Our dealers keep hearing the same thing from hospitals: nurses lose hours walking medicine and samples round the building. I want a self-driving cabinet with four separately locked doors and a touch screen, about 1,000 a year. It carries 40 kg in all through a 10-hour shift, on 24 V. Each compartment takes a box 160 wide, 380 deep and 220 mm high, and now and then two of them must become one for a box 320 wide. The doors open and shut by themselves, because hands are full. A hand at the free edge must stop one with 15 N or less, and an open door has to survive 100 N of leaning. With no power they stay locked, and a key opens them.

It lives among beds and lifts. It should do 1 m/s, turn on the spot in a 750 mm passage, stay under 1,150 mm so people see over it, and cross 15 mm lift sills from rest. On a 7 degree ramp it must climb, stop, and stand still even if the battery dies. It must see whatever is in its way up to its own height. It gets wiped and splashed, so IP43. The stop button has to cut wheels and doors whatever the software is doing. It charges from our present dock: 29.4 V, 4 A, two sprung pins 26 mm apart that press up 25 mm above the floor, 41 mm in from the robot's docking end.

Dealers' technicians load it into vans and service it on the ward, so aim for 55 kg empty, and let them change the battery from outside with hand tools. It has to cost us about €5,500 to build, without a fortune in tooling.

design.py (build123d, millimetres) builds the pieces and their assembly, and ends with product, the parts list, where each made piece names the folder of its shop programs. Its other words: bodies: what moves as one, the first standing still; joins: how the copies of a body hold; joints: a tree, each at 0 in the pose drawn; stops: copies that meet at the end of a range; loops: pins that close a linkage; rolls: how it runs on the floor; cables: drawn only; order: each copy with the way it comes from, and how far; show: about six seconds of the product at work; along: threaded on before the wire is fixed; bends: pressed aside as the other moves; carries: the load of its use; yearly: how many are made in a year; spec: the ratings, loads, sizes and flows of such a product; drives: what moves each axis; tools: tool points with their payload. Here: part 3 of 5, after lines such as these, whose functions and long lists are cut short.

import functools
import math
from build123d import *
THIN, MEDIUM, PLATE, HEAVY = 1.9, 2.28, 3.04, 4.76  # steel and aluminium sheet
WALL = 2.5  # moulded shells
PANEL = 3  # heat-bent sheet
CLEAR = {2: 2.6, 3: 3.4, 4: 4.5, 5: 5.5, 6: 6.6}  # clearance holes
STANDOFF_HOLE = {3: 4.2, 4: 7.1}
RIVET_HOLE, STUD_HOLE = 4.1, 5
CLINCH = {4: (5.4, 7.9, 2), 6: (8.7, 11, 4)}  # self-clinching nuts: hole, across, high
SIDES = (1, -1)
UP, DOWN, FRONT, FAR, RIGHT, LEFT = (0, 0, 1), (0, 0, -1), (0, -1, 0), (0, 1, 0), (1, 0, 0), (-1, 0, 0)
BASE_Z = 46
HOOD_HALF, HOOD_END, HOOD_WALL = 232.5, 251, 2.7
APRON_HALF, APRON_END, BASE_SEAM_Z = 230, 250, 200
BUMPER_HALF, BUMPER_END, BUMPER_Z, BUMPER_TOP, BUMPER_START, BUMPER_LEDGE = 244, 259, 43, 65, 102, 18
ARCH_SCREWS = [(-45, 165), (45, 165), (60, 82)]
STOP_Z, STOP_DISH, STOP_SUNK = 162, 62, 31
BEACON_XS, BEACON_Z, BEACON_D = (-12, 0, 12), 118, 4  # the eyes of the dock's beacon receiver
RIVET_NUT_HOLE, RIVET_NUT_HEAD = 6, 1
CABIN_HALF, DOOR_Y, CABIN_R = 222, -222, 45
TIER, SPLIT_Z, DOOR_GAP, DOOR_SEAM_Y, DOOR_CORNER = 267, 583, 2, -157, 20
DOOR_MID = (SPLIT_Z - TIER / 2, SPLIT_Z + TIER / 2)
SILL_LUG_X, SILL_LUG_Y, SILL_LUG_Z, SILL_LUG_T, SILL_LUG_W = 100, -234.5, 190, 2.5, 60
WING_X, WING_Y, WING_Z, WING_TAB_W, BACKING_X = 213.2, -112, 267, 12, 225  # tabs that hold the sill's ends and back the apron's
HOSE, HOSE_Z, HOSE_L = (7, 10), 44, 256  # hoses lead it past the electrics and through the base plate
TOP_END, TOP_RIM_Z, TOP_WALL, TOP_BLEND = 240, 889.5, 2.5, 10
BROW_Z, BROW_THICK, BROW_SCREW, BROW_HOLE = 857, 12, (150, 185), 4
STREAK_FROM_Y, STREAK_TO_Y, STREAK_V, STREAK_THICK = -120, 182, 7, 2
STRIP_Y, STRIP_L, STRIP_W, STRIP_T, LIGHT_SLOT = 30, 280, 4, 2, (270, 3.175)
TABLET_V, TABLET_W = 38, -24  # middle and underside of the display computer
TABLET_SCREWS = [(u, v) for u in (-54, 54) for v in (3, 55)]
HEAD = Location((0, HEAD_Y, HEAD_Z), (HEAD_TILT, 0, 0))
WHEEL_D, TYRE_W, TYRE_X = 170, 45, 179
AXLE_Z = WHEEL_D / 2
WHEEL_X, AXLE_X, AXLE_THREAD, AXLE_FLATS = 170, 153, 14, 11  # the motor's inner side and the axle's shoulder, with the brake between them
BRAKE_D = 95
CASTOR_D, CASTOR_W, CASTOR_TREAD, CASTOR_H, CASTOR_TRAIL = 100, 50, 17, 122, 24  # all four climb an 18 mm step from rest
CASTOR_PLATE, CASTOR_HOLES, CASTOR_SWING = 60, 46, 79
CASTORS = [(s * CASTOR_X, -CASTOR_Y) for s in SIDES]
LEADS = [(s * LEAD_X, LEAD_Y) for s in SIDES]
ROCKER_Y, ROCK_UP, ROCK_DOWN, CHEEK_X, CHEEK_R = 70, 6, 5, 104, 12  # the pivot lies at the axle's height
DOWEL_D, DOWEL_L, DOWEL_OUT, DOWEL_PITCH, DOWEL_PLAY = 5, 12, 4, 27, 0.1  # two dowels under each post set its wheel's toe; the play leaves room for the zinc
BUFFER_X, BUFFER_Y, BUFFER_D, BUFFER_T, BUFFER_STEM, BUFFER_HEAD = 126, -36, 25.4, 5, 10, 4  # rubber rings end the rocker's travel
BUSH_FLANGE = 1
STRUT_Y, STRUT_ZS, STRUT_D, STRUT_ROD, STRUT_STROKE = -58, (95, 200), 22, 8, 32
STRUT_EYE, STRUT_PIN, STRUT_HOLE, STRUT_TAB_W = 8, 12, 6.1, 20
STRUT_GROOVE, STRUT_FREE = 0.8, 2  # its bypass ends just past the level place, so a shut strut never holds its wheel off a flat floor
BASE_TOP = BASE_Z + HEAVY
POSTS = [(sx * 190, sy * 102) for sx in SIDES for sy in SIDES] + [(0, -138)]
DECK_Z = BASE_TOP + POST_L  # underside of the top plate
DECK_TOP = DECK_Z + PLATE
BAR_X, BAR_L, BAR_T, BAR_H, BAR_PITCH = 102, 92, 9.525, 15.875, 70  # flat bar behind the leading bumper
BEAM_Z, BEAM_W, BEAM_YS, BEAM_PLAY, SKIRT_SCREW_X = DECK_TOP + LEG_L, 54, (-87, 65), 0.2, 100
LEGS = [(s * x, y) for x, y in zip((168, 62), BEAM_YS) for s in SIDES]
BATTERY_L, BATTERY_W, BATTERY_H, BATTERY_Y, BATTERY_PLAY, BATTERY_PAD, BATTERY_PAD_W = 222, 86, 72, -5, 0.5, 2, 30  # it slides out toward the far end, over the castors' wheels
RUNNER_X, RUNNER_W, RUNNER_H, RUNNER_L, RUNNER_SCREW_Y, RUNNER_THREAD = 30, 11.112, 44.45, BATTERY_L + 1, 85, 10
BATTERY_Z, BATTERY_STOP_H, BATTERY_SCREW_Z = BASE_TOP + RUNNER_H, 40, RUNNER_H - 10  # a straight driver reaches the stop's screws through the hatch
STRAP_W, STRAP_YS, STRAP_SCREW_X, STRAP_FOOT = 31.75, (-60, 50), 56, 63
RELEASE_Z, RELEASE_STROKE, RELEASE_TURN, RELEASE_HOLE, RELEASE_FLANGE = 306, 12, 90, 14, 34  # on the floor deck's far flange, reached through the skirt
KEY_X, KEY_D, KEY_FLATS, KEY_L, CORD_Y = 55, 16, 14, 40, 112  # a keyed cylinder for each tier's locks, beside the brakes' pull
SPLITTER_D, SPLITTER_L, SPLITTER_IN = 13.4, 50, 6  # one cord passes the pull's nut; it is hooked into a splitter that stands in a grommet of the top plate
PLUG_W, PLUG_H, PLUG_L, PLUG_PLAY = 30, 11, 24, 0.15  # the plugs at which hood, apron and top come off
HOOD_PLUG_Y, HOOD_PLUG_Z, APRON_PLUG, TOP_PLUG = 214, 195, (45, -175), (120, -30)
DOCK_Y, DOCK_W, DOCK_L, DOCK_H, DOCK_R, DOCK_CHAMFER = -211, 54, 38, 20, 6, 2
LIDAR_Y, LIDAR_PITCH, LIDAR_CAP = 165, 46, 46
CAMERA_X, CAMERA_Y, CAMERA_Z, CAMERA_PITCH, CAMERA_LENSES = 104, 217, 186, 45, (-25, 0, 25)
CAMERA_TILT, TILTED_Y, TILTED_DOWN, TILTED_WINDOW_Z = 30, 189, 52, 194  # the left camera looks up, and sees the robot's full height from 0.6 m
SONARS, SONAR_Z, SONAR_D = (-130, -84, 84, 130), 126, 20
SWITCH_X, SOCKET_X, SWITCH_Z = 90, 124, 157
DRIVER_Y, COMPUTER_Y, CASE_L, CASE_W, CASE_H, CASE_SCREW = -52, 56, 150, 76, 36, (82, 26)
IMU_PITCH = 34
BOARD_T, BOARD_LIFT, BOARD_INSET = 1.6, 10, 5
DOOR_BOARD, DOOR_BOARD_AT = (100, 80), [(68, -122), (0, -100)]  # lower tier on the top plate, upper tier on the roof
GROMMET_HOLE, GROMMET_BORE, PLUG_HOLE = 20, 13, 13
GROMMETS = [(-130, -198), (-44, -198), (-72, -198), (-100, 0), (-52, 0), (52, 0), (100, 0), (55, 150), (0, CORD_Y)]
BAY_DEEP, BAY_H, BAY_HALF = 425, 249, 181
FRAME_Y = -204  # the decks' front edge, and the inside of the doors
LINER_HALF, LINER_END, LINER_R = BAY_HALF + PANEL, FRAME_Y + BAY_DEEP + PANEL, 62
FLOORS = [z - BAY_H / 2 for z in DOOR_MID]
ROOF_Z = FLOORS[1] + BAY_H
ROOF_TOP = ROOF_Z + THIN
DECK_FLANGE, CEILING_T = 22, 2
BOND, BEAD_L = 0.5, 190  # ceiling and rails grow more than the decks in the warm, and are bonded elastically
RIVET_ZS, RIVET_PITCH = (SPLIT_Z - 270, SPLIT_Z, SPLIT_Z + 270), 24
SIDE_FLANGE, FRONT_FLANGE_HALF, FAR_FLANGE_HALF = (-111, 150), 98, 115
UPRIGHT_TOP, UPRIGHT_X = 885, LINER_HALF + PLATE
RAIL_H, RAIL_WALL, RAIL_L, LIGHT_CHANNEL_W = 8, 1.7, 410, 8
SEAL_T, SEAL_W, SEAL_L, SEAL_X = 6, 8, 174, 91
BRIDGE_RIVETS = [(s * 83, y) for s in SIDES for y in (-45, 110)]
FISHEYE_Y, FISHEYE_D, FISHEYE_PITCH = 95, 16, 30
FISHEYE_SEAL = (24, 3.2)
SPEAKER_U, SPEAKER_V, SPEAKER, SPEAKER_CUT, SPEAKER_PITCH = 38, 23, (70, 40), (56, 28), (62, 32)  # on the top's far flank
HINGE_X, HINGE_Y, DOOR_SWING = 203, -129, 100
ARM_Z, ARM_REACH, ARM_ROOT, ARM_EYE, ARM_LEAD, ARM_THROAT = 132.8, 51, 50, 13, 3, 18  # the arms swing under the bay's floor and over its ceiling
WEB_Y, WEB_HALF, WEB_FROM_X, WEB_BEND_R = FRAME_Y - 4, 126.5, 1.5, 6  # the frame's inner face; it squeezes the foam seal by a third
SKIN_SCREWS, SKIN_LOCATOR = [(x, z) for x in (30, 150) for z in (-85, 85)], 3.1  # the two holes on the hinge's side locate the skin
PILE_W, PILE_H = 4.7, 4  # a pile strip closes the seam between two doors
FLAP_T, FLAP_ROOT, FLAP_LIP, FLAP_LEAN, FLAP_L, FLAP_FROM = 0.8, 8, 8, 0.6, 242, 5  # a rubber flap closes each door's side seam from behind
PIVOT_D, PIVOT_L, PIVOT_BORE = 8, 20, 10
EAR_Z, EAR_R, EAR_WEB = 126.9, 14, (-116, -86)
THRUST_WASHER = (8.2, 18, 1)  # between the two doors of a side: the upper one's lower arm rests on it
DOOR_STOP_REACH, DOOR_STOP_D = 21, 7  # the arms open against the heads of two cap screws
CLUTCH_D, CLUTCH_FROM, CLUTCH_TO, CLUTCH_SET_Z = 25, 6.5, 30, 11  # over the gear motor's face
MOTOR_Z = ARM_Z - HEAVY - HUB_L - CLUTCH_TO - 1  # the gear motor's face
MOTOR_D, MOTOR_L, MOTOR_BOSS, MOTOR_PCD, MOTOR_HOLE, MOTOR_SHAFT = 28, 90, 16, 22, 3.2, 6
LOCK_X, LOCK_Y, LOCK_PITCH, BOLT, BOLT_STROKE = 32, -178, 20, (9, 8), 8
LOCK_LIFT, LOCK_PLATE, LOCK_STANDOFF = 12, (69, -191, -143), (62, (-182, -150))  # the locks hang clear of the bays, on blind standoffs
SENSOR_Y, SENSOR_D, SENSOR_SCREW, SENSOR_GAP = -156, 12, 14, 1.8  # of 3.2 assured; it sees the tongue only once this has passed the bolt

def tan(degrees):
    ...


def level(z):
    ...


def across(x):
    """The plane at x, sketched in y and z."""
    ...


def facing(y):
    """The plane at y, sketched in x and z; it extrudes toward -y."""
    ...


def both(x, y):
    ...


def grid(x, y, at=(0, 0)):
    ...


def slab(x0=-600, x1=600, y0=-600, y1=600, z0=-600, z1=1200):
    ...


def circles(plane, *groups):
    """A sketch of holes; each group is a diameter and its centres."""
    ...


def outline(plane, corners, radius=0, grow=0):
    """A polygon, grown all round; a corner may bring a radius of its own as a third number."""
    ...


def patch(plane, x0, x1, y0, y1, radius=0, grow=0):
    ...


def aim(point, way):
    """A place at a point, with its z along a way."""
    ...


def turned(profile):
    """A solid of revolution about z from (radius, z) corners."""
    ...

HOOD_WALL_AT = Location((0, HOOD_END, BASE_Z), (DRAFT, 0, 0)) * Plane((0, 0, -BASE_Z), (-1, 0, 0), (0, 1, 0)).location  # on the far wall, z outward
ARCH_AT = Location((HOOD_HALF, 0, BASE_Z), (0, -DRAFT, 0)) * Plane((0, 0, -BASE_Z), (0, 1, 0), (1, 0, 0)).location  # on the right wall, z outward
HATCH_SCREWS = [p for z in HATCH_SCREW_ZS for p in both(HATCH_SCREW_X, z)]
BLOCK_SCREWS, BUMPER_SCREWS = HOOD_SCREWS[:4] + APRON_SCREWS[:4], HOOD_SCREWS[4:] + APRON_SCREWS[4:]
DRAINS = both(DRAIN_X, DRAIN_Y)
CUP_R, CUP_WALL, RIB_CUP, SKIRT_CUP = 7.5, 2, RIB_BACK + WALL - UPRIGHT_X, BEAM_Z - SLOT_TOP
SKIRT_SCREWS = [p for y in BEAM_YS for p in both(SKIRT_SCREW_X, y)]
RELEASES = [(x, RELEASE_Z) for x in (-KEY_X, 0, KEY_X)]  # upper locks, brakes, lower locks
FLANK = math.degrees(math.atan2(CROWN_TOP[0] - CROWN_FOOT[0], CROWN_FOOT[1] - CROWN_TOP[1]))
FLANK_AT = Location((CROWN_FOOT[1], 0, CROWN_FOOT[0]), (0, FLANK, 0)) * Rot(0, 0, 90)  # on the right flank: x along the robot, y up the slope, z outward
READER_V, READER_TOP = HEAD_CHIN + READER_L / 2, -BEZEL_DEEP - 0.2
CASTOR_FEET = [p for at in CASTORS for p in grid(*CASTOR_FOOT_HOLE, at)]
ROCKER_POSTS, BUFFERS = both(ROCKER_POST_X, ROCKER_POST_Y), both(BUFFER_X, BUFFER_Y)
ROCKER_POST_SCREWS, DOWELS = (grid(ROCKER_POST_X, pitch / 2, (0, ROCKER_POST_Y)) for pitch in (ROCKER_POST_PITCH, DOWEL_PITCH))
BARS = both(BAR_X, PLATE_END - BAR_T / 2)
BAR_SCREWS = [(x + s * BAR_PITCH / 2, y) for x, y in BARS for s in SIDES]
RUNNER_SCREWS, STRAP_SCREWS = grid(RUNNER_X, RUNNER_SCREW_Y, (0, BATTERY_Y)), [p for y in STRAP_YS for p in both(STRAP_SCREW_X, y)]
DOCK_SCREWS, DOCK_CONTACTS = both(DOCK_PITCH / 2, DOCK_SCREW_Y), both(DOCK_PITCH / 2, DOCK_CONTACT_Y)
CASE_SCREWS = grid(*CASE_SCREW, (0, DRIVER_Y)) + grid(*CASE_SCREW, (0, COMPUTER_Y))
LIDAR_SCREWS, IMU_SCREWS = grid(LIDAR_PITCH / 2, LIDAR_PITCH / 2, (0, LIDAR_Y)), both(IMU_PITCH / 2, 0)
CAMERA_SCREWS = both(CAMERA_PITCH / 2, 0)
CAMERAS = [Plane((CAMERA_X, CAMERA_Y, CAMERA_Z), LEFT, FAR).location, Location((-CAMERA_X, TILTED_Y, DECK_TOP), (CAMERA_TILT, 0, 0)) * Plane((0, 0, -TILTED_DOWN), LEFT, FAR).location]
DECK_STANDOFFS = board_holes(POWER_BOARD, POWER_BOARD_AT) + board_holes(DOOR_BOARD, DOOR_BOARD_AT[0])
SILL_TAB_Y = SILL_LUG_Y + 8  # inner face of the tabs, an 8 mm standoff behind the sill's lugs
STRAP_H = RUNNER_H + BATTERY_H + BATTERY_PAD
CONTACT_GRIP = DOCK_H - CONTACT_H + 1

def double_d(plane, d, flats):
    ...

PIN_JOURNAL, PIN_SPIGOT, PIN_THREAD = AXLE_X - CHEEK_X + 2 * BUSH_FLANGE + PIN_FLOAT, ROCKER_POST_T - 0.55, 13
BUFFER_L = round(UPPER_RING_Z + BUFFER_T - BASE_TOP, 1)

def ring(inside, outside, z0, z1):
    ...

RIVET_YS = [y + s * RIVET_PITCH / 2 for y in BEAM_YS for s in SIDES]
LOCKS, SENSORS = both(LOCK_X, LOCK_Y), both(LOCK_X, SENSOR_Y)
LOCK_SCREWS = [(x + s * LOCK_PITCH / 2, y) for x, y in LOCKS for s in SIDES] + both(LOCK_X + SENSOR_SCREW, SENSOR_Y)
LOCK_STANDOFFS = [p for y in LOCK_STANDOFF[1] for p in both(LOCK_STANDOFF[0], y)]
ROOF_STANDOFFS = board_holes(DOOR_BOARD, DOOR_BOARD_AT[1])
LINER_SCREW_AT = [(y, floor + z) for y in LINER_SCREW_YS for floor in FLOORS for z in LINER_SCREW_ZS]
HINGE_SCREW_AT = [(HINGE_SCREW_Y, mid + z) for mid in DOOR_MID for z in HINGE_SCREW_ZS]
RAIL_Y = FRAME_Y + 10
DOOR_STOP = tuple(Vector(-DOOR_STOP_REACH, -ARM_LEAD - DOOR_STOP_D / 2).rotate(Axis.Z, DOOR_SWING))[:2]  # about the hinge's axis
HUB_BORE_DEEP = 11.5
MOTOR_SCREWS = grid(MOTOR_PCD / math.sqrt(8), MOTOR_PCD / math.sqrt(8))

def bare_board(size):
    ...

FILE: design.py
def make_door_board():
    return bare_board(DOOR_BOARD)


# ---------------------------------------------------------------- standard parts
BUTTON_HEAD = {3: (5.7, 1.65, 2), 4: (7.6, 2.2, 2.5), 5: (9.5, 2.75, 3), 6: (10.5, 3.3, 4)}  # ISO 7380: across, high, key
WASHERS, BUSH_TIGHT = {3: (3.2, 7, 0.5), 5: (5.3, 10, 1), 6: (6.4, 18, 1.6)}, 0.04  # ISO 7089, and ISO 7093 for M6: bore, across, thick
PAN_HEAD = {2: (4, 1.6), 2.9: (5.5, 2.41), 3.5: (6.6, 2.9), 4.2: (8, 3.49)}


def hexagon(z, flats):
    with BuildSketch(level(z)) as sketch:
        RegularPolygon(flats / 2, 6, major_radius=False)
    return sketch.sketch


@functools.cache
def make_button_screw(d=4, length=6):
    wide, high, key = BUTTON_HEAD[d]
    with BuildPart() as screw:
        add(turned([(0, -length), (0.38 * d, -length), (d / 2, 0.12 * d - length), (d / 2, 0), (wide / 2, 0), (wide / 2, 0.2 * high), (0.38 * wide, 0.7 * high), (0.65 * key, high), (0, high)]))
        extrude(hexagon(high, key), -0.6 * high, mode=Mode.SUBTRACT)
    return screw.part


@functools.cache
def make_pan_screw(d=2.9, length=9.5, pointed=True):
    (wide, high), (tip, taper) = PAN_HEAD[d], (0.1, 0.8) if pointed else (0.38, 0.12)
    with BuildPart() as screw:
        add(turned([(0, -length), (tip * d, -length), (d / 2, taper * d - length), (d / 2, 0), (wide / 2, 0), (wide / 2, 0.6 * high), (0.33 * wide, high), (0, high)]))
        with Locations(Pos(0, 0, high), Pos(0, 0, high) * Rot(0, 0, 90)):
            Box(0.5 * wide, 0.12 * wide, high, mode=Mode.SUBTRACT)
    return screw.part


def make_cap_screw():  # ISO 4762, M4 x 6
    with BuildPart() as screw:
        add(turned([(0, -6), (1.55, -6), (2, -5.5), (2, 0), (DOOR_STOP_D / 2, 0), (DOOR_STOP_D / 2, 3.6), (DOOR_STOP_D / 2 - 0.4, 4), (0, 4)]))
        extrude(hexagon(4, 3), -2.2, mode=Mode.SUBTRACT)
    return screw.part


def make_set_screw():
    with BuildPart() as screw:
        add(turned([(0, -5), (1.55, -5), (2, -4.5), (2, 0), (0, 0)]))
        extrude(hexagon(0, 2), -2, mode=Mode.SUBTRACT)
    return screw.part


@functools.cache
def make_nut(d=5, flats=8, high=4.7, collar=0):
    """A hexagon nut; a nylon-insert nut has a collar."""
    with BuildPart() as nut:
        extrude(hexagon(0, flats), high - collar)
        add(turned([(0, 0), (0.47 * flats, 0), (0.47 * flats, high - 0.7), (0.4 * flats, high), (0, high)]))
        Cylinder(d / 2, 3 * high, mode=Mode.SUBTRACT)
    return nut.part


@functools.cache
def make_standoff(d=3, length=10):
    return ring(d, STANDOFF_HOLE[d], 0, length)


@functools.cache
def make_washer(d=3):
    return ring(*WASHERS[d][:2], 0, WASHERS[d][2])


def make_blind_standoff():
    r = STANDOFF_HOLE[4] / 2
    return turned([(0, 0), (r, 0), (r, LOCK_LIFT), (2, LOCK_LIFT), (2, LOCK_LIFT - 8), (0, LOCK_LIFT - 8)])


def make_rivet_nut():
    """M4, as set in the hood; z = 0 is the seat of its head."""
    r, grip = RIVET_NUT_HOLE / 2, -HOOD_WALL - 0.02
    return turned([(2, -8.7), (r, -8.7), (r, grip - 1.2), (4, grip - 1.2), (4, grip), (r, grip), (r, 0), (4.5, 0), (4.5, RIVET_NUT_HEAD), (2.35, RIVET_NUT_HEAD), (2.35, -4.2), (2, -4.2)])


def make_stud(length=12):
    return turned([(0, 0), (STUD_HOLE / 2, 0), (STUD_HOLE / 2, length - 0.6), (1.9, length), (0, length)])


TERMINAL_T, TERMINAL_NECK, TERMINAL_BARREL, TERMINAL_SLEEVE = 0.75, 7, 3.3, (4.3, 10)


def make_ring_terminal():
    """M5, for 0.5 to 1.5 mm2; the wire leaves along +x."""
    with BuildPart() as terminal:
        add([ring(5.3, 8, 0, TERMINAL_T), slab(3, TERMINAL_NECK - 0.2, -1.4, 1.4, 0, TERMINAL_T)])
        add(aim((TERMINAL_NECK - 0.8, 0, TERMINAL_BARREL / 2), RIGHT) * ring(TERMINAL_BARREL - 2 * TERMINAL_T, TERMINAL_BARREL, 0, 4.8))
    return terminal.part


def make_terminal_sleeve():
    with BuildPart() as sleeve:
        add(aim((TERMINAL_NECK, 0, TERMINAL_BARREL / 2), RIGHT) * ring(TERMINAL_BARREL + 0.06, TERMINAL_SLEEVE[0], 0, TERMINAL_SLEEVE[1]))
    return sleeve.part


CLIP, CLIP_WALL, CLIP_W = 17, 1.2, 12


def make_cable_clip():
    """Stuck on at x = 0; the cables run along z, and go in through the slit."""
    with BuildPart() as clip:
        extrude(patch(Plane.XY, 0, CLIP, -CLIP / 2, CLIP / 2, 3.5), CLIP_W / 2, both=True)
        extrude(patch(Plane.XY, 0, CLIP, -CLIP / 2, CLIP / 2, 3.5, -CLIP_WALL), CLIP_W / 2, both=True, mode=Mode.SUBTRACT)
        add(slab(4, 6, y1=0), mode=Mode.SUBTRACT)
    return clip.part


def make_clinch_nut(d=4):
    shank, wide, high = CLINCH[d]
    return turned([(d / 2, -0.9), (shank / 2, -0.9), (shank / 2, 0), (wide / 2, 0), (wide / 2, high), (d / 2, high)])


@functools.cache
def make_blind_rivet(grip=THIN + PLATE, length=10):
    return turned([(0.8, 1.7), (2.7, 1.4), (4.2, 0.6), (4.2, 0), (2, 0), (2, -grip), (2.7, -grip), (2.9, -grip - 1.4), (2.1, 1 - length), (1.6, -length), (0, -length), (0, 0.5), (0.8, 0.5)])


@functools.cache
def make_bush(d=14, length=12, rim=22):
    """Flanged plain bush; z = 0 is the seat of its flange."""
    end, outer = BUSH_FLANGE - length, (d + 2 + BUSH_TIGHT) / 2
    return turned([(d / 2, end), (d / 2 + 0.6, end), (outer, end + 0.8), (outer, 0), (rim / 2, 0), (rim / 2, BUSH_FLANGE), (d / 2 + 0.3, BUSH_FLANGE), (d / 2, BUSH_FLANGE - 0.3)])


def make_thrust_washer():
    return ring(*THRUST_WASHER[:2], 0, THRUST_WASHER[2])


def make_stop_ring():
    return ring(BUFFER_STEM - 0.4, BUFFER_D, 0, BUFFER_T)


def make_dowel():  # ISO 2338
    r = DOWEL_D / 2
    return turned([(0, 0), (r - 0.5, 0), (r, 0.5), (r, DOWEL_L - 0.5), (r - 0.5, DOWEL_L), (0, DOWEL_L)])


def make_shoulder_screw(length=PIVOT_L):  # ISO 7379, 8 mm, M6
    r, top = PIVOT_D / 2 - 0.015, length + 5.5
    with BuildPart() as screw:
        add(turned([(0, -11), (2.4, -11), (3, -10.4), (3, -2.6), (2.29, -2.6), (2.29, 0), (3.75, 0), (r, 0.25), (r, length), (6.5, length), (6.5, top - 0.5), (6, top), (0, top)]))
        extrude(hexagon(top, 4), -3.3, mode=Mode.SUBTRACT)
    return screw.part

def make_grommet():
    bore_r, hole, rim, groove = GROMMET_BORE / 2, GROMMET_HOLE / 2, GROMMET_HOLE / 2 + 2, 3
    return turned([(bore_r, 2, 0.4), (bore_r, -groove - 2, 0.4), (rim, -groove - 2, 0.8), (rim, -groove, 0.8), (hole, -groove), (hole, 0), (rim, 0, 0.8), (rim, 2, 0.8)])


def make_hole_plug():
    shank = PLUG_HOLE / 2 - 0.05
    with BuildPart() as plug:
        add(turned([(0, 1.5), (8.25, 1.2), (8.25, 0), (shank, 0), (shank, -THIN), (shank + 0.4, -THIN - 0.3), (shank - 0.5, -9.5), (shank - 1.1, -9.5), (shank - 1.1, 0), (0, 0)]))
        with Locations(Pos(0, 0, -5.8), Pos(0, 0, -5.8) * Rot(0, 0, 90)):
            Box(2 * PLUG_HOLE, 1.6, 10, mode=Mode.SUBTRACT)
    return plug.part


def block(x, y, z0, z1, radius=0):
    """A bought part's body, x by y about its axis."""
    with BuildPart() as body:
        extrude(patch(level(z0), -x / 2, x / 2, -y / 2, y / 2, radius), z1 - z0)
    return body.part


def make_door_seal():
    return block(SEAL_L, SEAL_W, 0, SEAL_T)


def make_pile_strip():
    """Stuck on one frame's edge at z = 0, and pressed by the other's."""
    return block(2 * WEB_HALF - 6, PILE_W, 0, PILE_H)


def make_seam_flap():
    """Stuck inside the rib at x = 0, with its lip, from y = 0 on, behind the doors' edges."""
    face = [(0, FLAP_ROOT), (0, 0), (FLAP_LEAN, -FLAP_LIP)]
    with BuildPart() as flap:
        extrude(outline(Plane.XY, face + [(x - FLAP_T, y) for x, y in face[::-1]]), FLAP_L / 2, both=True)
    return flap.part


def make_drain_hose():
    return ring(*HOSE, 0, HOSE_L)


def make_battery_pad():
    return block(BATTERY_W - 10, BATTERY_PAD_W, -BATTERY_PAD - 0.8, 0)


def make_fisheye_seal():
    return ring(FISHEYE_D, FISHEYE_SEAL[0], 0, FISHEYE_SEAL[1])


def make_speaker_membrane():
    return block(SPEAKER_CUT[0] - 1, SPEAKER_CUT[1] - 1, -0.3, 0, 11.5)


# ---------------------------------------------------------------- hub motor: z runs out along the axle
TYRE_FROM, SHOULDER = TYRE_X - WHEEL_X, AXLE_X - WHEEL_X
TYRE_TO, RIM_D, STATOR_D, STATOR = TYRE_FROM + TYRE_W, 138, 118, (17, 45)
BEARING_ZS, BEARING_W, BEARING_D, BEARING_BORE, AXLE_END = (9.5, 41.5), 9, 32, 15, SHOULDER - 24  # 6002


def make_hub_stator():
    with BuildPart() as stator:
        add(turned([(0, SHOULDER), (10, SHOULDER), (10, BEARING_ZS[0]), (7.5, BEARING_ZS[0]), (7.5, 18.5), (10, 18.5), (10, 31), (40, 31), (40, STATOR[0]), (STATOR_D / 2, STATOR[0]), (STATOR_D / 2, STATOR[1]),
                    (40, STATOR[1]), (40, 35), (10, 35), (10, BEARING_ZS[1]), (7.5, BEARING_ZS[1]), (7.5, 50), (0, 50)]))
        extrude(double_d(level(SHOULDER), AXLE_THREAD, AXLE_FLATS), AXLE_END - SHOULDER)
        extrude(circles(level(AXLE_END), (7.5, [(0, 0)])), 12, mode=Mode.SUBTRACT)  # the lead comes out here
        with BuildSketch(level(STATOR[0])):
            with PolarLocations(STATOR_D / 2, 27):
                Rectangle(5, 2.5)
        extrude(amount=STATOR[1] - STATOR[0], mode=Mode.SUBTRACT)  # slot openings
    return stator.part


def make_brake_body():
    """Keyed to the axle. Springs inside clamp the disc between armature and end plate; the coil or the release cord frees it"""
    r = BRAKE_D / 2
    with BuildPart() as body:
        add(turned([(10, SHOULDER + 0.5), (r, SHOULDER + 0.5, 1), (r, 5.5, 1), (18, 5.5), (18, 3.15), (r - 4, 3.15), (r - 4, -0.15), (10, -0.15)]))
        add(slab(r - 2, r + 6, -12, 12, SHOULDER + 3, -3))  # takes the lead and the release cord
    return body.part


def make_brake_disc():
    """Splined to the motor's cover"""
    return turned([(10.5, 0), (BRAKE_D / 2 - 5, 0), (BRAKE_D / 2 - 5, 3), (17, 3), (17, TYRE_FROM - 2), (10.5, TYRE_FROM - 2)])


def make_hub_encoder():
    return ring(20, 50, 25, 31)


def make_hub_shell():
    inside, seat, rim = STATOR_D / 2 + 0.7, BEARING_D / 2, RIM_D / 2
    return turned([(0, TYRE_TO - 1), (rim - 6, TYRE_TO - 1), (rim - 5, TYRE_TO), (rim, TYRE_TO), (rim, TYRE_FROM), (rim - 5, TYRE_FROM), (rim - 5, STATOR[0]), (inside, STATOR[0]), (inside, STATOR[1]),
                   (rim - 5, STATOR[1]), (rim - 5, TYRE_TO - 5), (seat + 4, TYRE_TO - 5), (seat + 4, BEARING_ZS[1]), (seat, BEARING_ZS[1]), (seat, BEARING_ZS[1] + BEARING_W), (13.5, BEARING_ZS[1] + BEARING_W),
                   (13.5, TYRE_TO - 3), (0, TYRE_TO - 3)])


def make_hub_cover():
    seat = BEARING_D / 2
    return turned([(10.5, TYRE_FROM - 2), (seat + 4, TYRE_FROM - 2), (seat + 6, TYRE_FROM), (RIM_D / 2 - 5, TYRE_FROM), (RIM_D / 2 - 5, TYRE_FROM + 4), (seat + 4, TYRE_FROM + 4),
                   (seat + 4, BEARING_ZS[0] + BEARING_W), (seat, BEARING_ZS[0] + BEARING_W), (seat, BEARING_ZS[0]), (13.5, BEARING_ZS[0]), (13.5, TYRE_FROM), (10.5, TYRE_FROM)])


def make_hub_bearing_inner():
    return ring(BEARING_BORE, 23.4, 0, BEARING_W)


def make_hub_bearing_outer():
    return ring(23.5, BEARING_D, 0, BEARING_W)


def make_tyre():
    r = WHEEL_D / 2
    with BuildPart() as tyre:
        add(turned([(RIM_D / 2, TYRE_FROM), (r, TYRE_FROM, 9), (r, TYRE_TO, 9), (RIM_D / 2, TYRE_TO)]))
        add([ring(WHEEL_D - 3, WHEEL_D + 1, z - 1, z + 1) for z in (TYRE_FROM + 15, TYRE_TO - 15)], mode=Mode.SUBTRACT)  # tread grooves
    return tyre.part


# ---------------------------------------------------------------- castor: z = 0 is the top of its plate, and it trails along +x
CASTOR_AXLE = Location((CASTOR_TRAIL, 0, CASTOR_D / 2 - CASTOR_H), (90, 0, 0))
CASTOR_GAP, CASTOR_SEAT, CASTOR_RACE, CASTOR_PIN = CASTOR_W - 2 * CASTOR_TREAD, 2, 9, 42


def make_castor_mount():
    with BuildPart() as mount:
        add(block(CASTOR_PLATE, CASTOR_PLATE, -CASTOR_SEAT, 0, 4))
        add(turned([(0, 0), (21.5, 0), (21.5, -CASTOR_RACE), (5, -CASTOR_RACE), (5, -CASTOR_PIN), (0, -CASTOR_PIN)]))
        extrude(circles(Plane.XY, (6, grid(CASTOR_HOLES / 2, CASTOR_HOLES / 2))), -CASTOR_SEAT, mode=Mode.SUBTRACT)
    return mount.part


def make_castor_hood(fender=True):
    d, axle = CASTOR_D, CASTOR_AXLE
    with BuildPart() as hood:
        if fender:
            with BuildSketch(Plane(axle)):
                Circle(d / 2 + 3)
                Rectangle(3 * d, 3 * d, rotation=35, align=(Align.CENTER, Align.MAX), mode=Mode.SUBTRACT)
            extrude(amount=CASTOR_W / 2 - 0.5, both=True)
        extrude(circles(level(-CASTOR_RACE - 0.05), (CASTOR_GAP + 3, [(0, 0)])), -d / 2)
        extrude(circles(Plane(axle), ((0.6 if fender else 0.8) * d, [(0, 0)])), CASTOR_GAP / 2, both=True)
        for s in SIDES:  # room for the wheels
            extrude(circles(Plane(axle).offset(s * CASTOR_GAP / 2), (d + 2, [(0, 0)])), s * CASTOR_TREAD, mode=Mode.SUBTRACT)
        extrude(circles(Plane(axle), (6, [(0, 0)])), CASTOR_W / 2 - 4, both=True)
        Cylinder(5.1, 2 * CASTOR_PIN + 0.4, mode=Mode.SUBTRACT)
    return hood.part


def make_castor_wheel():
    """z runs out along the axle from the castor's middle."""
    r, near, far = CASTOR_D / 2, CASTOR_GAP / 2 + 0.3, CASTOR_W / 2
    return turned([(3.1, near), (r, near, 2.5), (r, far, 7), (r - 10.5, far), (r - 10.5, far - 1.5), (9, far - 1.5), (9, far), (0, far), (0, far - 3.9), (3.1, far - 3.9)])


# ---------------------------------------------------------------- rocker's strut: z = 0 is its upper eye's axis, which lies along x
STRUT_L, STRUT_BODY, STRUT_VALVE = STRUT_ZS[1] - STRUT_ZS[0], (-12, -78), (-26, 34)  # the body's ends; the valve's height and reach


def strut_eye(z):
    return aim((0, 0, z), RIGHT) * ring(PIVOT_D + 0.05, 2 * STRUT_EYE, 0.1 - STRUT_PIN / 2, STRUT_PIN / 2 - 0.1)


def make_strut_body():
    """The coil of its valve opens the oil's way past the piston; over the inner part of the stroke a groove in the bore keeps a way open."""
    (top, bottom), r, rod = STRUT_BODY, STRUT_D / 2, STRUT_ROD / 2 + 0.03
    head = bottom + 8 + STRUT_STROKE + 6
    with BuildPart() as body:
        add(turned([(0, 2 - STRUT_EYE), (4, 2 - STRUT_EYE), (4, top), (r, top, 2), (r, bottom, 1), (rod, bottom), (rod, bottom + 8), (r - 2, bottom + 8), (r - 2, head), (0, head)]))
        add([strut_eye(0), aim((0, 0, STRUT_VALVE[0]), LEFT) * turned([(0, r - 2), (4, r - 2), (4, r + 1), (9, r + 1), (9, STRUT_VALVE[1], 1), (0, STRUT_VALVE[1])])])
        extrude(circles(level(head), (STRUT_GROOVE, [(r - 2, 0)])), -(STRUT_STROKE / 2 + 6 + STRUT_FREE), mode=Mode.SUBTRACT)
    return body.part


def make_strut_rod():
    r, piston, low = STRUT_ROD / 2, STRUT_D / 2 - 2.03, STRUT_BODY[1] + 8 + STRUT_STROKE / 2
    with BuildPart() as rod:
        add(turned([(0, STRUT_EYE - 2 - STRUT_L), (r, STRUT_EYE - 2 - STRUT_L), (r, low), (piston, low), (piston, low + 6), (0, low + 6)]))
        add(strut_eye(-STRUT_L))
    return rod.part


# ---------------------------------------------------------------- switches: z = 0 is the panel's front
STOP_TRAVEL, SWITCH_TRAVEL = 5, 2.5


def make_stop_body():
    return turned([(0, -13), (11, -13), (11, 0), (14.75, 0), (14.75, 11, 1.2), (9.15, 11), (9.15, 10 - STOP_TRAVEL), (0, 10 - STOP_TRAVEL)])


def make_stop_head():
    return turned([(0, 10), (9, 10), (9, 20), (20, 20, 1.5), (20, 39, 12), (0, 39)])


def make_stop_nut():
    return ring(22, 29, -8, -2)


def make_stop_contacts():
    with BuildPart() as contacts:
        add(block(29.5, 29.5, -19, -13, 2))
        add([Pos(s * 5, 0) * block(9.7, 38, -47, -19) for s in SIDES])
    return contacts.part


def make_switch_body():
    with BuildPart() as body:
        add(turned([(0, -30), (8.5, -30), (8.5, -16), (9.5, -16), (9.5, 0), (11, 0), (11, 1.2), (10.2, 2), (7.35, 2), (7.35, -0.5 - SWITCH_TRAVEL), (0, -0.5 - SWITCH_TRAVEL)]))
        add([Pos(x, 0) * block(0.5, 2.8, -37, -30) for x in (-4.75, 0, 4.75)])
    return body.part


def make_switch_button():
    return turned([(0, -0.5), (7.25, -0.5), (7.25, 2.3, 0.25), (0, 2.3)])


def make_panel_nut(d=19, flats=22, high=3, panel=HOOD_WALL):
    with BuildPart() as nut:
        extrude(hexagon(-panel, flats), -high)
        Cylinder(d / 2, 20, mode=Mode.SUBTRACT)
    return nut.part


def make_charge_socket():
    with BuildPart() as socket:
        add(turned([(0, -14), (6, -14), (6, 0), (6.9, 0), (6.9, 2), (3.15, 2), (3.15, -8), (1.22, -8), (1.22, 1), (0, 1)]))
        add([Pos(0, y) * block(2.2, 0.4, -18.5, -14) for y in (-4, 0, 4)])
    return socket.part


PULL_L, PULL_PIN, PULL_PIN_Z, PULL_THREAD, KEY_HEAD, KEY_PLUG = 22, 2.5, 4, 8, 2.5, (11, 22)


def make_release_pull():
    """The ferrule of the brakes' cord, M6. Pulled and turned, the handle's pin drops into the notch of its slot, where the brakes' springs keep it"""
    w, rest = PULL_PIN / 2 + 0.05, PULL_PIN_Z + RELEASE_STROKE
    with BuildPart() as ferrule:
        add(turned([(0, -PULL_THREAD), (3, -PULL_THREAD), (3, 0), (6, 0), (6, PULL_L), (3.05, PULL_L), (3.05, 1), (0, 1)]))
        add([slab(0, 7, -w, w, PULL_PIN_Z - w, rest + w), slab(-w, 7, -w, 7, rest - w, rest + w), slab(-w, w, 0, 7, rest - w - 1.5, rest)], mode=Mode.SUBTRACT)
    return ferrule.part


def make_release_knob():
    with BuildPart() as knob:
        add(turned([(0, 1.5), (3, 1.5), (3, PULL_L + 3), (0, PULL_L + 3)]))
        add([aim((0, 0, PULL_PIN_Z), RIGHT) * turned([(0, 0), (PULL_PIN / 2, 0), (PULL_PIN / 2, 5.8), (0, 5.8)]), block(56, 12, PULL_L + 1, PULL_L + 10, 5)])
    return knob.part


def make_cord_splitter():
    """A slider inside shares the handle's pull between the two brakes' cords"""
    r = SPLITTER_D / 2
    return turned([(0, 0), (r - 1, 0), (r, 1), (r, SPLITTER_L - 2), (r - 2, SPLITTER_L), (0, SPLITTER_L)])


def make_key_cylinder():
    """A quarter turn of the key winds the cord in, and the key comes out only once it is turned back"""
    bore_r, deep = KEY_PLUG[0] / 2 + 0.05, KEY_HEAD - KEY_PLUG[1]
    with BuildPart() as barrel:
        add(turned([(0, 0), (KEY_D / 2 + 2, 0), (KEY_D / 2 + 1, KEY_HEAD), (0, KEY_HEAD)]))
        extrude(double_d(Plane.XY, KEY_D, KEY_FLATS), -KEY_L)
        add([turned([(0, deep), (bore_r, deep), (bore_r, KEY_HEAD), (0, KEY_HEAD)]), slab(-1.05, bore_r, -1.05, bore_r, deep - 3, deep)], mode=Mode.SUBTRACT)
    return barrel.part


def make_key_plug():
    r, deep = KEY_PLUG[0] / 2, KEY_HEAD - KEY_PLUG[1] + 0.05
    with BuildPart() as plug:
        add([turned([(0, deep), (r, deep), (r, KEY_HEAD), (0, KEY_HEAD)]), slab(2, 5, -1, 1, deep - 2.8, deep)])  # with its stop lug
        add(block(7, 1.4, deep + 4, KEY_HEAD), mode=Mode.SUBTRACT)  # keyway
    return plug.part


# ---------------------------------------------------------------- door drive
MOTOR_THREAD, SHAFT_L, GEARBOX_L, LOCK_L, BOLT_OUT, BOLT_CHAMFER = 5, 16, 40, 34, LOCK_LIFT - 0.8, 0.5


def make_door_motor():
    """z = 0 is the gearbox's face; the encoder and its socket are at the far end."""
    r = MOTOR_D / 2
    with BuildPart() as motor:
        add(turned([(MOTOR_SHAFT / 2 + 0.05, 2), (MOTOR_BOSS / 2, 2), (MOTOR_BOSS / 2, 0), (r, 0), (r, -GEARBOX_L), (r - 0.2, -GEARBOX_L), (r - 0.2, 12 - MOTOR_L), (r - 1.5, 12 - MOTOR_L),
                    (r - 1.5, -MOTOR_L, 1), (0, -MOTOR_L), (0, -MOTOR_THREAD), (MOTOR_SHAFT / 2 + 0.05, -MOTOR_THREAD)]))
        add(block(15, 6, -MOTOR_L - 4, -MOTOR_L))
        extrude(circles(Plane.XY, (3, MOTOR_SCREWS)), -MOTOR_THREAD, mode=Mode.SUBTRACT)
    return motor.part


def make_door_motor_shaft():
    r = MOTOR_SHAFT / 2 - 0.01
    with BuildPart() as shaft:
        add(turned([(0, 0.05 - MOTOR_THREAD), (r, 0.05 - MOTOR_THREAD), (r, SHAFT_L - 0.4), (r - 0.4, SHAFT_L), (0, SHAFT_L)]))
        add(slab(x0=MOTOR_SHAFT / 2 - 0.5, z0=SHAFT_L - 12), mode=Mode.SUBTRACT)
    return shaft.part


def make_clutch_input():
    """z = 0 is the gearbox's face. Spring-loaded plates inside slip at 2 N m, so that a shove on the door spares the gears."""
    with BuildPart() as clutch:
        add(turned([(MOTOR_SHAFT / 2, CLUTCH_FROM), (8, CLUTCH_FROM), (8, SHAFT_L), (CLUTCH_D / 2, SHAFT_L), (CLUTCH_D / 2, CLUTCH_TO - 8), (0, CLUTCH_TO - 8), (0, SHAFT_L + 1), (MOTOR_SHAFT / 2, SHAFT_L + 1)]))
        extrude(circles(across(0), (4, [(0, CLUTCH_SET_Z)])), CLUTCH_D, mode=Mode.SUBTRACT)
    return clutch.part


def make_clutch_output():
    r, tip = MOTOR_SHAFT / 2 - 0.01, CLUTCH_TO + HUB_BORE_DEEP
    with BuildPart() as clutch:
        add(turned([(0, CLUTCH_TO - 8), (CLUTCH_D / 2, CLUTCH_TO - 8), (CLUTCH_D / 2, CLUTCH_TO, 1), (r, CLUTCH_TO), (r, tip - 0.4), (r - 0.4, tip), (0, tip)]))
        add(slab(x0=MOTOR_SHAFT / 2 - 0.5, z0=CLUTCH_TO + 1), mode=Mode.SUBTRACT)
    return clutch.part


def make_lock_body():
    """z = 0 lies on the lock plate. A spring inside throws the bolt, and a pawl then bars it; only the coil or the release cord lifts the pawl and draws it. A switch tells that it is thrown."""
    with BuildPart() as body:
        add(block(30, 24, -LOCK_L, 0, 2))
        add([block(BOLT[0] + 0.2, BOLT[1] + 0.2, -17 - BOLT_STROKE, 0), block(BOLT[0] + 4.2, BOLT[1] + 0.2, -12 - BOLT_STROKE, -9)], mode=Mode.SUBTRACT)
        extrude(circles(Plane.XY, (3, both(LOCK_PITCH / 2, 0))), -7, mode=Mode.SUBTRACT)
    return body.part


def make_lock_bolt():
    """Square, so that nothing pushed through the seam can cam it back. The coil holds it drawn until the door is shut."""
    with BuildPart() as bolt:
        add(block(*BOLT, -16, BOLT_OUT))
        chamfer(bolt.faces().sort_by(Axis.Z)[-1].edges(), BOLT_CHAMFER)
        add(block(BOLT[0] + 4, BOLT[1], -12, -9))
    return bolt.part


def make_door_sensor():
    with BuildPart() as sensor:
        add(Pos(SENSOR_SCREW / 2, 0) * block(SENSOR_SCREW + 16, 16, -10, 0, 1.5))
        extrude(circles(Plane.XY, (SENSOR_D, [(0, 0)])), BAY_H / 2 + LOCK_LIFT + THIN - ARM_Z - SENSOR_GAP)
        extrude(circles(Plane.XY, (3, [(SENSOR_SCREW, 0)])), -7, mode=Mode.SUBTRACT)
    return sensor.part


# ---------------------------------------------------------------- electrics
BATTERY_SOCKET = (-22, 58)  # across and up its far face
CASE_FLANGE, LIDAR_BODY, LIDAR_H, CAMERA_DEEP, FISHEYE_T, SPEAKER_T = 2, 28, 61, 25, 4, 4


def make_battery():
    """Its far face carries the socket, whose plug isolates the robot, the main fuse under a cap, and a grip."""
    face = facing(BATTERY_L / 2)
    with BuildPart() as battery:
        extrude(patch(face, -BATTERY_W / 2, BATTERY_W / 2, 0, BATTERY_H, 4), BATTERY_L)
        chamfer(battery.faces().sort_by(Axis.Y)[0].edges(), 2)
        for x, z in both(*BATTERY_SOCKET):
            extrude(patch(face, x - 11, x + 11, z - 7, z + 7, 2), -8)
        extrude(patch(face, -25, 25, 34, 40, 2), -10)
    return battery.part


def make_lead_plug():
    """A keyed plug in its socket; the leads run along y."""
    with BuildPart() as plug:
        extrude(patch(facing(0), -PLUG_W / 2, PLUG_W / 2, 0, PLUG_H, 1), PLUG_L / 2, both=True)
        add(slab(-4, 4, 4, PLUG_L / 2, PLUG_H, PLUG_H + 2))  # latch
    return plug.part


def make_hood_plug():
    """The same, with a rim and two barbed arms for a panel at y = 0."""
    x, y = PLUG_W / 2, PLATE / 2
    with BuildPart() as plug:
        add(make_lead_plug())
        extrude(patch(facing(y), -x - 2, x + 2, 0, PLUG_H, 1), -2)
        for s in SIDES:
            extrude(outline(level(2), [(s * x, -y - 0.05), (s * (x + 0.65), -y - 0.05), (s * x, -y - 4)]), PLUG_H - 4)
            extrude(patch(Plane.XY, s * (x - 1), s * (x - 2), -PLUG_L, y), PLUG_H, mode=Mode.SUBTRACT)
    return plug.part


def make_beacon_receiver():
    """z = 0 lies on the apron's inside."""
    with BuildPart() as receiver:
        add(block(44, 14, -10, 0, 2))
        extrude(circles(Plane.XY, (BEACON_D - 0.4, [(x, 0) for x in BEACON_XS])), PANEL - 1)
    return receiver.part


def case(fins):
    """A flanged box that hangs under the top plate; z = 0 lies on the plate."""
    with BuildPart() as box:
        add(block(2 * CASE_SCREW[0] + 14, CASE_W, -CASE_FLANGE, 0, 3))
        add(block(CASE_L, CASE_W, -CASE_H, 0, 3))
        add(block(CASE_L - 10, CASE_W, -4, 0), mode=Mode.SUBTRACT)  # it stands clear of the plate between its feet
        add([Pos(x, 0) * block(4, CASE_W, -CASE_H, 5 - CASE_H) for x in fins], mode=Mode.SUBTRACT)
        extrude(circles(Plane.XY, (CLEAR[3] + 0.2, grid(*CASE_SCREW))), -CASE_FLANGE, mode=Mode.SUBTRACT)
    return box.part


def make_servo_driver():
    with BuildPart() as driver:
        add(case(range(-24, 25, 8)))
        add([Pos(x, 0) * block(20, 36, -CASE_H - 6, -CASE_H, 1) for x in (-55, 55)])  # plugs for supply, bus and motors
    return driver.part


def make_chassis_computer():
    with BuildPart() as computer:
        add(case(range(-16, 17, 8)))
        add([Pos(x, 0) * block(42, 60, -CASE_H - 4, -CASE_H, 1) for x in (-47, 47)])  # sockets
    return computer.part


def make_lidar():
    with BuildPart() as lidar:
        add(block(60, 60, 0, LIDAR_BODY, 7))
        add(turned([(0, LIDAR_BODY), (LIDAR_CAP / 2, LIDAR_BODY), (LIDAR_CAP / 2 - 1, LIDAR_H, 4), (0, LIDAR_H)]))
        extrude(circles(Plane.XY, (3, grid(LIDAR_PITCH / 2, LIDAR_PITCH / 2))), 7, mode=Mode.SUBTRACT)
    return lidar.part


def make_inertial_unit():
    with BuildPart() as unit:
        add([block(IMU_PITCH + 8, 24, 0, 2, 3), block(IMU_PITCH - 10, 24, 0, 12, 1)])
        extrude(circles(Plane.XY, (CLEAR[3], IMU_SCREWS)), 2, mode=Mode.SUBTRACT)
    return unit.part


def make_depth_camera():
    """z = 0 is its back."""
    with BuildPart() as camera:
        add(block(90, 25, 0, CAMERA_DEEP, 10))
        extrude(circles(level(CAMERA_DEEP), (10, [(u, 0) for u in CAMERA_LENSES])), -1, mode=Mode.SUBTRACT)
        extrude(circles(Plane.XY, (3, both(CAMERA_PITCH / 2, 0))), 6, mode=Mode.SUBTRACT)
    return camera.part


def make_ultrasonic_sensor():
    r = SONAR_D / 2
    return turned([(0, -16), (r - 0.6, -16), (r + 0.2, -8), (r + 0.2, 0), (r + 1.5, 0), (r + 1.5, 1.5, 1), (r - 2, 1.5), (r - 2, 1), (0, 1)])


def make_fisheye_camera():
    """z = 0 lies under the bridge."""
    top = MEDIUM + TOP_WALL + 3
    with BuildPart() as camera:
        add([block(FISHEYE_PITCH + 8, FISHEYE_PITCH + 8, -FISHEYE_T, 0, 3), block(22, 22, -12, 0, 2)])
        add(turned([(0, 0), (FISHEYE_D / 2, 0), (FISHEYE_D / 2, top, 3), (0, top)]))
        extrude(circles(Plane.XY, (CLEAR[2], grid(FISHEYE_PITCH / 2, FISHEYE_PITCH / 2))), -FISHEYE_T, mode=Mode.SUBTRACT)
    return camera.part


def make_speaker():
    """z = 0 is the front of its flange."""
    x, y = SPEAKER_CUT[0] / 2, SPEAKER_CUT[1] / 2
    with BuildPart() as speaker:
        add([block(*SPEAKER, -SPEAKER_T, 0, 4), block(2 * x, 2 * y, -14, 0, 12), turned([(0, -14), (15, -14), (15, -27), (0, -27)])])  # flange, basket, magnet
        loft([patch(level(0), -x, x, -y, y, 12, -2), patch(level(-10), -8, 8, -8, 8, 7)], mode=Mode.SUBTRACT)  # cone
        extrude(circles(Plane.XY, (CLEAR[2] + 0.2, grid(SPEAKER_PITCH[0] / 2, SPEAKER_PITCH[1] / 2))), -SPEAKER_T, mode=Mode.SUBTRACT)
    return speaker.part


def make_display_computer():
    with BuildPart() as computer:
        add([block(120, 80, 0, BOARD_T, 3), Pos(0, 8) * block(84, 56, 0, 9, 2), Pos(0, -32) * block(90, 16, 0, 13, 1)])  # board, shield, and sockets that face the neck's hole
        extrude(circles(Plane.XY, (CLEAR[3], [(u, v - TABLET_V) for u, v in TABLET_SCREWS])), BOARD_T, mode=Mode.SUBTRACT)
    return computer.part


def make_light_strip():
    return block(STRIP_L, STRIP_W, 0, STRIP_T)


def make_antenna():
    return block(60, 14, 0, 1, 1)


# ---------------------------------------------------------------- places of the copies
def on(z, points, way=UP):
    return [aim((x, y, z), way) for x, y in points]


def sideways(x, points):
    """On both sides of the robot, pointing out if x is positive and in if it is negative."""
    return [aim((s * abs(x), y, z), (s * math.copysign(1, x), 0, 0)) for s in SIDES for y, z in points]


def each(places, *offsets):
    return [place * offset for place in places for offset in offsets]


def spots(points, z=0):
    return [Pos(x, y, z) for x, y in points]


FLIP, ABOUT = Rot(180, 0, 0), Rot(0, 0, 180)
SIDE = [Location(), ABOUT]
AXLES = each(SIDE, Plane((WHEEL_X, 0, AXLE_Z), UP, RIGHT).location)
PINS = [aim((s * (AXLE_X + BUSH_FLANGE), ROCKER_Y, AXLE_Z), (-s, 0, 0)) for s in SIDES]
SWIVELS, LEAD_SWIVELS = ([Location((x, y, CASTOR_H), (0, 0, -90)) for x, y in castors] for castors in (CASTORS, LEADS))
STRUTS = [Pos(s * (AXLE_X + STRUT_PIN / 2), STRUT_Y, STRUT_ZS[1]) * side for s, side in zip(SIDES, SIDE)]
CASTOR_STUDS = grid(CASTOR_HOLES / 2, CASTOR_HOLES / 2)
DOORS = [(s, z) for z in DOOR_MID for s in SIDES]  # lower right, lower left, upper right, upper left
TIERS, TIER_WAYS = [Location((0, 0, DOOR_MID[0]), (0, 180, 0)), Pos(0, 0, DOOR_MID[1])], (-1, 1)
HINGES = [tier * Pos(s * way * HINGE_X, HINGE_Y) * SIDE[s * way < 0] for tier, way in zip(TIERS, TIER_WAYS) for s in SIDES]  # x outward, z away from the doors' split
HUBS, DRIVES = each(HINGES, Pos(0, 0, ARM_Z - HEAVY)), each(HINGES, Pos(0, 0, MOTOR_Z))
PIVOTS = spots(both(HINGE_X, HINGE_Y), DOOR_MID[1] - EAR_Z + PLATE - PIVOT_L)
LOCK_PLATES = each(TIERS, Location((0, 0, BAY_H / 2 + LOCK_LIFT), (0, 180, 0)))
LOCKS_AT = [plate * Pos(-way * x, y, -THIN) for plate, way in zip(LOCK_PLATES, TIER_WAYS) for x, y in LOCKS]
UPPER_KEY, PULL_AT, LOWER_KEY = (Plane((x, LINER_END, z), way, FAR).location for (x, z), way in zip(RELEASES, (UP, RIGHT, UP)))
KEYS = [UPPER_KEY, LOWER_KEY]
SPLITTER_AT = Pos(0, CORD_Y, DECK_TOP - SPLITTER_IN)
BEACON_AT = Plane((0, PANEL - APRON_END, BEACON_Z), RIGHT, FRONT).location
HOOD_PLUG_AT = Pos(0, HOOD_PLUG_Y - PLATE / 2, HOOD_PLUG_Z - PLUG_H / 2)
BATTERY_AT = Pos(0, BATTERY_Y, BATTERY_Z)
STOP_AT = [Plane((0, STOP_SUNK - APRON_END, STOP_Z), RIGHT, FRONT).location]
SWITCH_AT, SOCKET_AT = [HOOD_WALL_AT * Pos(-SWITCH_X, SWITCH_Z)], [HOOD_WALL_AT * Pos(-SOCKET_X, SWITCH_Z)]
FLANKS = each(SIDE, FLANK_AT)
BOARD_ZS = (DECK_Z + BOARD_LIFT, ROOF_Z + BOARD_LIFT)
READER_AT = HEAD * Pos(0, READER_V, READER_TOP)
ANTENNA_AT, CLIP_Y, CLIP_ZS = (-30, 36), -75, (395, 555, 725, 825)
CONTACTS = [(x, y + DOCK_Y) for x, y in DOCK_CONTACTS]
TERMINAL_Z = BASE_Z + WASHERS[5][2] + 4.7
TERMINALS = [Pos(*at, TERMINAL_Z) * side for at, side in zip(CONTACTS, SIDE)]
BATTERY_STOPS = each([Pos(0, BATTERY_Y, BASE_TOP + BATTERY_SCREW_Z) * side for side in SIDE], Plane((0, -RUNNER_L / 2, 0), RIGHT, FRONT).location)
CHANNELS = [flank * Pos(s * STRIP_Y, STREAK_V - TOP_WALL * tan(FLANK), -TOP_WALL - RAIL_H) for s, flank in zip(SIDES, FLANKS)] + [Pos(0, LINER_END + 6, BROW_Z + BROW_THICK + RAIL_H) * FLIP]
AT = {
    "Castor bracket": on(BASE_TOP, CASTORS), "Castor wheel": each(SWIVELS, CASTOR_AXLE, CASTOR_AXLE * FLIP), "Leading castor wheel": each(LEAD_SWIVELS, CASTOR_AXLE, CASTOR_AXLE * FLIP),
    "Castor stud": each(SWIVELS, *each(spots(CASTOR_STUDS, PLATE), FLIP)), "Leading castor stud": each(LEAD_SWIVELS, *each(spots(CASTOR_STUDS, HEAVY), FLIP)),
    "Castor nut": each(SWIVELS + LEAD_SWIVELS, *each(spots(CASTOR_STUDS, -CASTOR_SEAT), FLIP)),
    "Castor bracket screw": on(BASE_TOP + PLATE, CASTOR_FEET),
    "Chassis post": on(BASE_TOP, POSTS), "Cabin leg": on(DECK_TOP, LEGS),
    "Base screw": on(BASE_Z, POSTS + ROCKER_POSTS + BUFFERS, DOWN), "Top plate screw": on(DECK_TOP, POSTS + ROCKER_POST_SCREWS),
    "Leg screw": on(DECK_Z, LEGS, DOWN), "Cabin screw": on(BEAM_Z + THIN, LEGS), "Hole plug": on(FLOORS[0], LEGS),
    "Battery runner": spots(both(RUNNER_X, BATTERY_Y), BASE_TOP), "Runner screw": on(BASE_Z, RUNNER_SCREWS, DOWN), "Battery stop": BATTERY_STOPS,
    "Battery stop screw": each(BATTERY_STOPS, *spots(both(RUNNER_X, 0), PLATE)), "Battery strap": [Pos(0, y, BASE_TOP) for y in STRAP_YS],
    "Battery pad": [Pos(0, y, BASE_TOP + STRAP_H) for y in STRAP_YS], "Strap screw": on(BASE_TOP + THIN, STRAP_SCREWS),
    "Rivet nut": each([HOOD_WALL_AT], *spots(HATCH_SCREWS)), "Hatch screw": each([HOOD_WALL_AT], *spots(HATCH_SCREWS, RIVET_NUT_HEAD + THIN)),
    "Key cylinder": KEYS, "Lead plug": [Pos(*APRON_PLUG, DECK_Z) * Rot(0, 0, 90) * FLIP, Pos(*TOP_PLUG, ROOF_TOP)],
    "Dock contact": on(BASE_Z - CONTACT_GRIP, CONTACTS), "Contact washer": on(BASE_Z, CONTACTS), "Contact nut": on(BASE_Z + WASHERS[5][2], CONTACTS),
    "Terminal nut": on(TERMINAL_Z + TERMINAL_T, CONTACTS),
    "Dock screw": on(BASE_TOP, [(x, y + DOCK_Y) for x, y in DOCK_SCREWS]),
    "Hub bearing": each(AXLES, *(Pos(0, 0, z) for z in BEARING_ZS)), "Axle nut": each(AXLES, Pos(0, 0, SHOULDER - HEAVY) * FLIP),
    "Rocker bush": [aim((s * x, ROCKER_Y, AXLE_Z), (s * way, 0, 0)) for s in SIDES for x, way in zip((AXLE_X, CHEEK_X), SIDES)],
    "Dowel": on(BASE_TOP - DOWEL_OUT, DOWELS), "Bumper bar": spots(BARS, BASE_TOP), "Bumper bar screw": on(BASE_TOP + BAR_H, BAR_SCREWS),

    "Strut screw": sideways(AXLE_X, [(STRUT_Y, z) for z in STRUT_ZS]),
    "Strut nut": [aim((s * (AXLE_X - t), STRUT_Y, z), (-s, 0, 0)) for s in SIDES for z, t in zip(STRUT_ZS, (HEAVY, PLATE))],
    "Rocker post": spots(ROCKER_POSTS, BASE_TOP), "Rocker washer": each(PINS, Pos(0, 0, PIN_JOURNAL)), "Rocker screw": each(PINS, Pos(0, 0, PIN_JOURNAL + WASHERS[6][2])),
    "Rocker stop": on(BASE_TOP, BUFFERS), "Stop ring": on(BASE_TOP, BUFFERS) + on(BASE_TOP + BUFFER_L - BUFFER_T, BUFFERS),
    "Board standoff": on(DECK_Z, DECK_STANDOFFS) + on(ROOF_Z, ROOF_STANDOFFS),
    "Board screw": on(BOARD_ZS[0] + BOARD_T, DECK_STANDOFFS) + on(BOARD_ZS[1] + BOARD_T, ROOF_STANDOFFS),
    "Door board": [Pos(*at, z) for at, z in zip(DOOR_BOARD_AT, BOARD_ZS)],
    "Sill standoff": [aim((s * SILL_LUG_X, SILL_TAB_Y, SILL_LUG_Z), FRONT) for s in SIDES],
    "Sill screw": [aim((s * SILL_LUG_X, SILL_LUG_Y - SILL_LUG_T, SILL_LUG_Z), FRONT) for s in SIDES],
    "Case screw, thread lock": on(DECK_Z - CASE_FLANGE, CASE_SCREWS, DOWN), "Lidar screw": on(DECK_Z, LIDAR_SCREWS, DOWN), "Inertial unit screw": on(DECK_TOP + 2, IMU_SCREWS),
    "Depth camera": CAMERAS, "Camera screw": each(CAMERAS, *each(spots(CAMERA_SCREWS, -PLATE), FLIP)), "Grommet": on(DECK_TOP, GROMMETS),
    "Ultrasonic sensor": each([HOOD_WALL_AT], *spots([(x, SONAR_Z) for x in SONARS])), "Camera window": each([HOOD_WALL_AT], *spots([(-CAMERA_X, CAMERA_Z), (CAMERA_X, TILTED_WINDOW_Z)], -HOOD_WALL)),
    "Wheel cover screw": [side * ARCH_AT * Pos(s * y, z, -HOOD_WALL) * FLIP for s, side in zip(SIDES, SIDE) for y, z in ARCH_SCREWS],
    "Screw block": on(BASE_TOP, BLOCK_SCREWS) + [Plane((s * WING_X, WING_Y, WING_Z), RIGHT, FRONT).location for s in SIDES],
    "Sill end screw": [aim((s * WING_X, WING_Y + PLATE, WING_Z), FAR) for s in SIDES], "Shell screw": on(BUMPER_Z, BLOCK_SCREWS, DOWN), "Bumper screw": on(BUMPER_Z, BUMPER_SCREWS, DOWN),
    "Cross beam": on(BEAM_Z, [(0, y) for y in BEAM_YS]), "Bay liner": [Pos(0, 0, z) for z in FLOORS],
    "Front upright": [Location((0, 0, SPLIT_Z), (0, turn, 0)) for turn in (0, 180)],
    "Rear upright": [Pos(s * LINER_HALF, BEAM_YS[1]) * side for s, side in zip(SIDES, SIDE)],
    "Beam rivet": sideways(UPRIGHT_X, [(y, RIVET_ZS[0]) for y in RIVET_YS]), "Frame rivet": sideways(UPRIGHT_X, [(y, z) for y in RIVET_YS for z in RIVET_ZS[1:]]),
    "Bridge rivet": on(ROOF_Z, BRIDGE_RIVETS, DOWN), "Liner screw, nylon patch": sideways(-BAY_HALF, LINER_SCREW_AT),
    "Divider rail": [place * Rot(0, 0, 90) for z in FLOORS for place in (Pos(0, RAIL_Y + RAIL_L / 2, z + BOND), Pos(0, RAIL_Y + RAIL_L / 2, z + BAY_H - BOND) * FLIP)],
    "Ceiling bead": each([Pos(0, 0, FLOORS[0] + BAY_H + CEILING_T)], Pos(0, FRAME_Y + THIN / 2), Pos(0, LINER_END - THIN / 2), *(Location(at, 90) for at in both(LINER_HALF - THIN / 2, sum(SIDE_FLANGE) / 2))),
    "Divider": [Pos(0, FRAME_Y, z + BOND + RAIL_WALL) for z in FLOORS],
    "Door seal": [Plane((s * SEAL_X, WEB_Y, mid + way * (WEB_HALF - SEAL_W / 2)), RIGHT, FAR).location for s, mid in DOORS for way in TIER_WAYS],
    "Pile strip": [Plane((WEB_FROM_X, WEB_Y - HEAVY / 2, mid), UP, LEFT).location for mid in DOOR_MID],
    "Seam flap": [Location((s * (CABIN_HALF - WALL), DOOR_SEAM_Y + DOOR_GAP / 2, SPLIT_Z + way * (FLAP_FROM + FLAP_L / 2)), (0, 90 - 90 * s, 0)) for way in TIER_WAYS for s in SIDES],
    "Drain hose": on(HOSE_Z, DRAINS),
    "Skirt screw": on(BEAM_Z - CUP_WALL, SKIRT_SCREWS, DOWN),
    "Lock standoff": each(LOCK_PLATES, *each(spots(LOCK_STANDOFFS, LOCK_LIFT), FLIP)), "Lock plate screw": each(LOCK_PLATES, *each(spots(LOCK_STANDOFFS, -THIN), FLIP)),
    "Lock screw": each(LOCK_PLATES, *spots(LOCK_SCREWS)), "Door sensor": each(LOCK_PLATES, *(Pos(x, y, -THIN) * side for (x, y), side in zip(SENSORS, SIDE))),
    "Skin screw": [aim((s * x, WEB_Y, mid + z), FAR) for s, mid in DOORS for x, z in SKIN_SCREWS],
    "Hinge bracket A": each(TIERS, Pos(HINGE_X, HINGE_Y)), "Hinge bracket B": each(TIERS, Pos(-HINGE_X, HINGE_Y)), "Hinge screw": sideways(UPRIGHT_X + PLATE, HINGE_SCREW_AT),
    "Door stop": [aim((s * (HINGE_X + DOOR_STOP[0]), HINGE_Y + DOOR_STOP[1], mid + way * EAR_Z), (0, 0, way)) for s, mid in DOORS for way in TIER_WAYS],
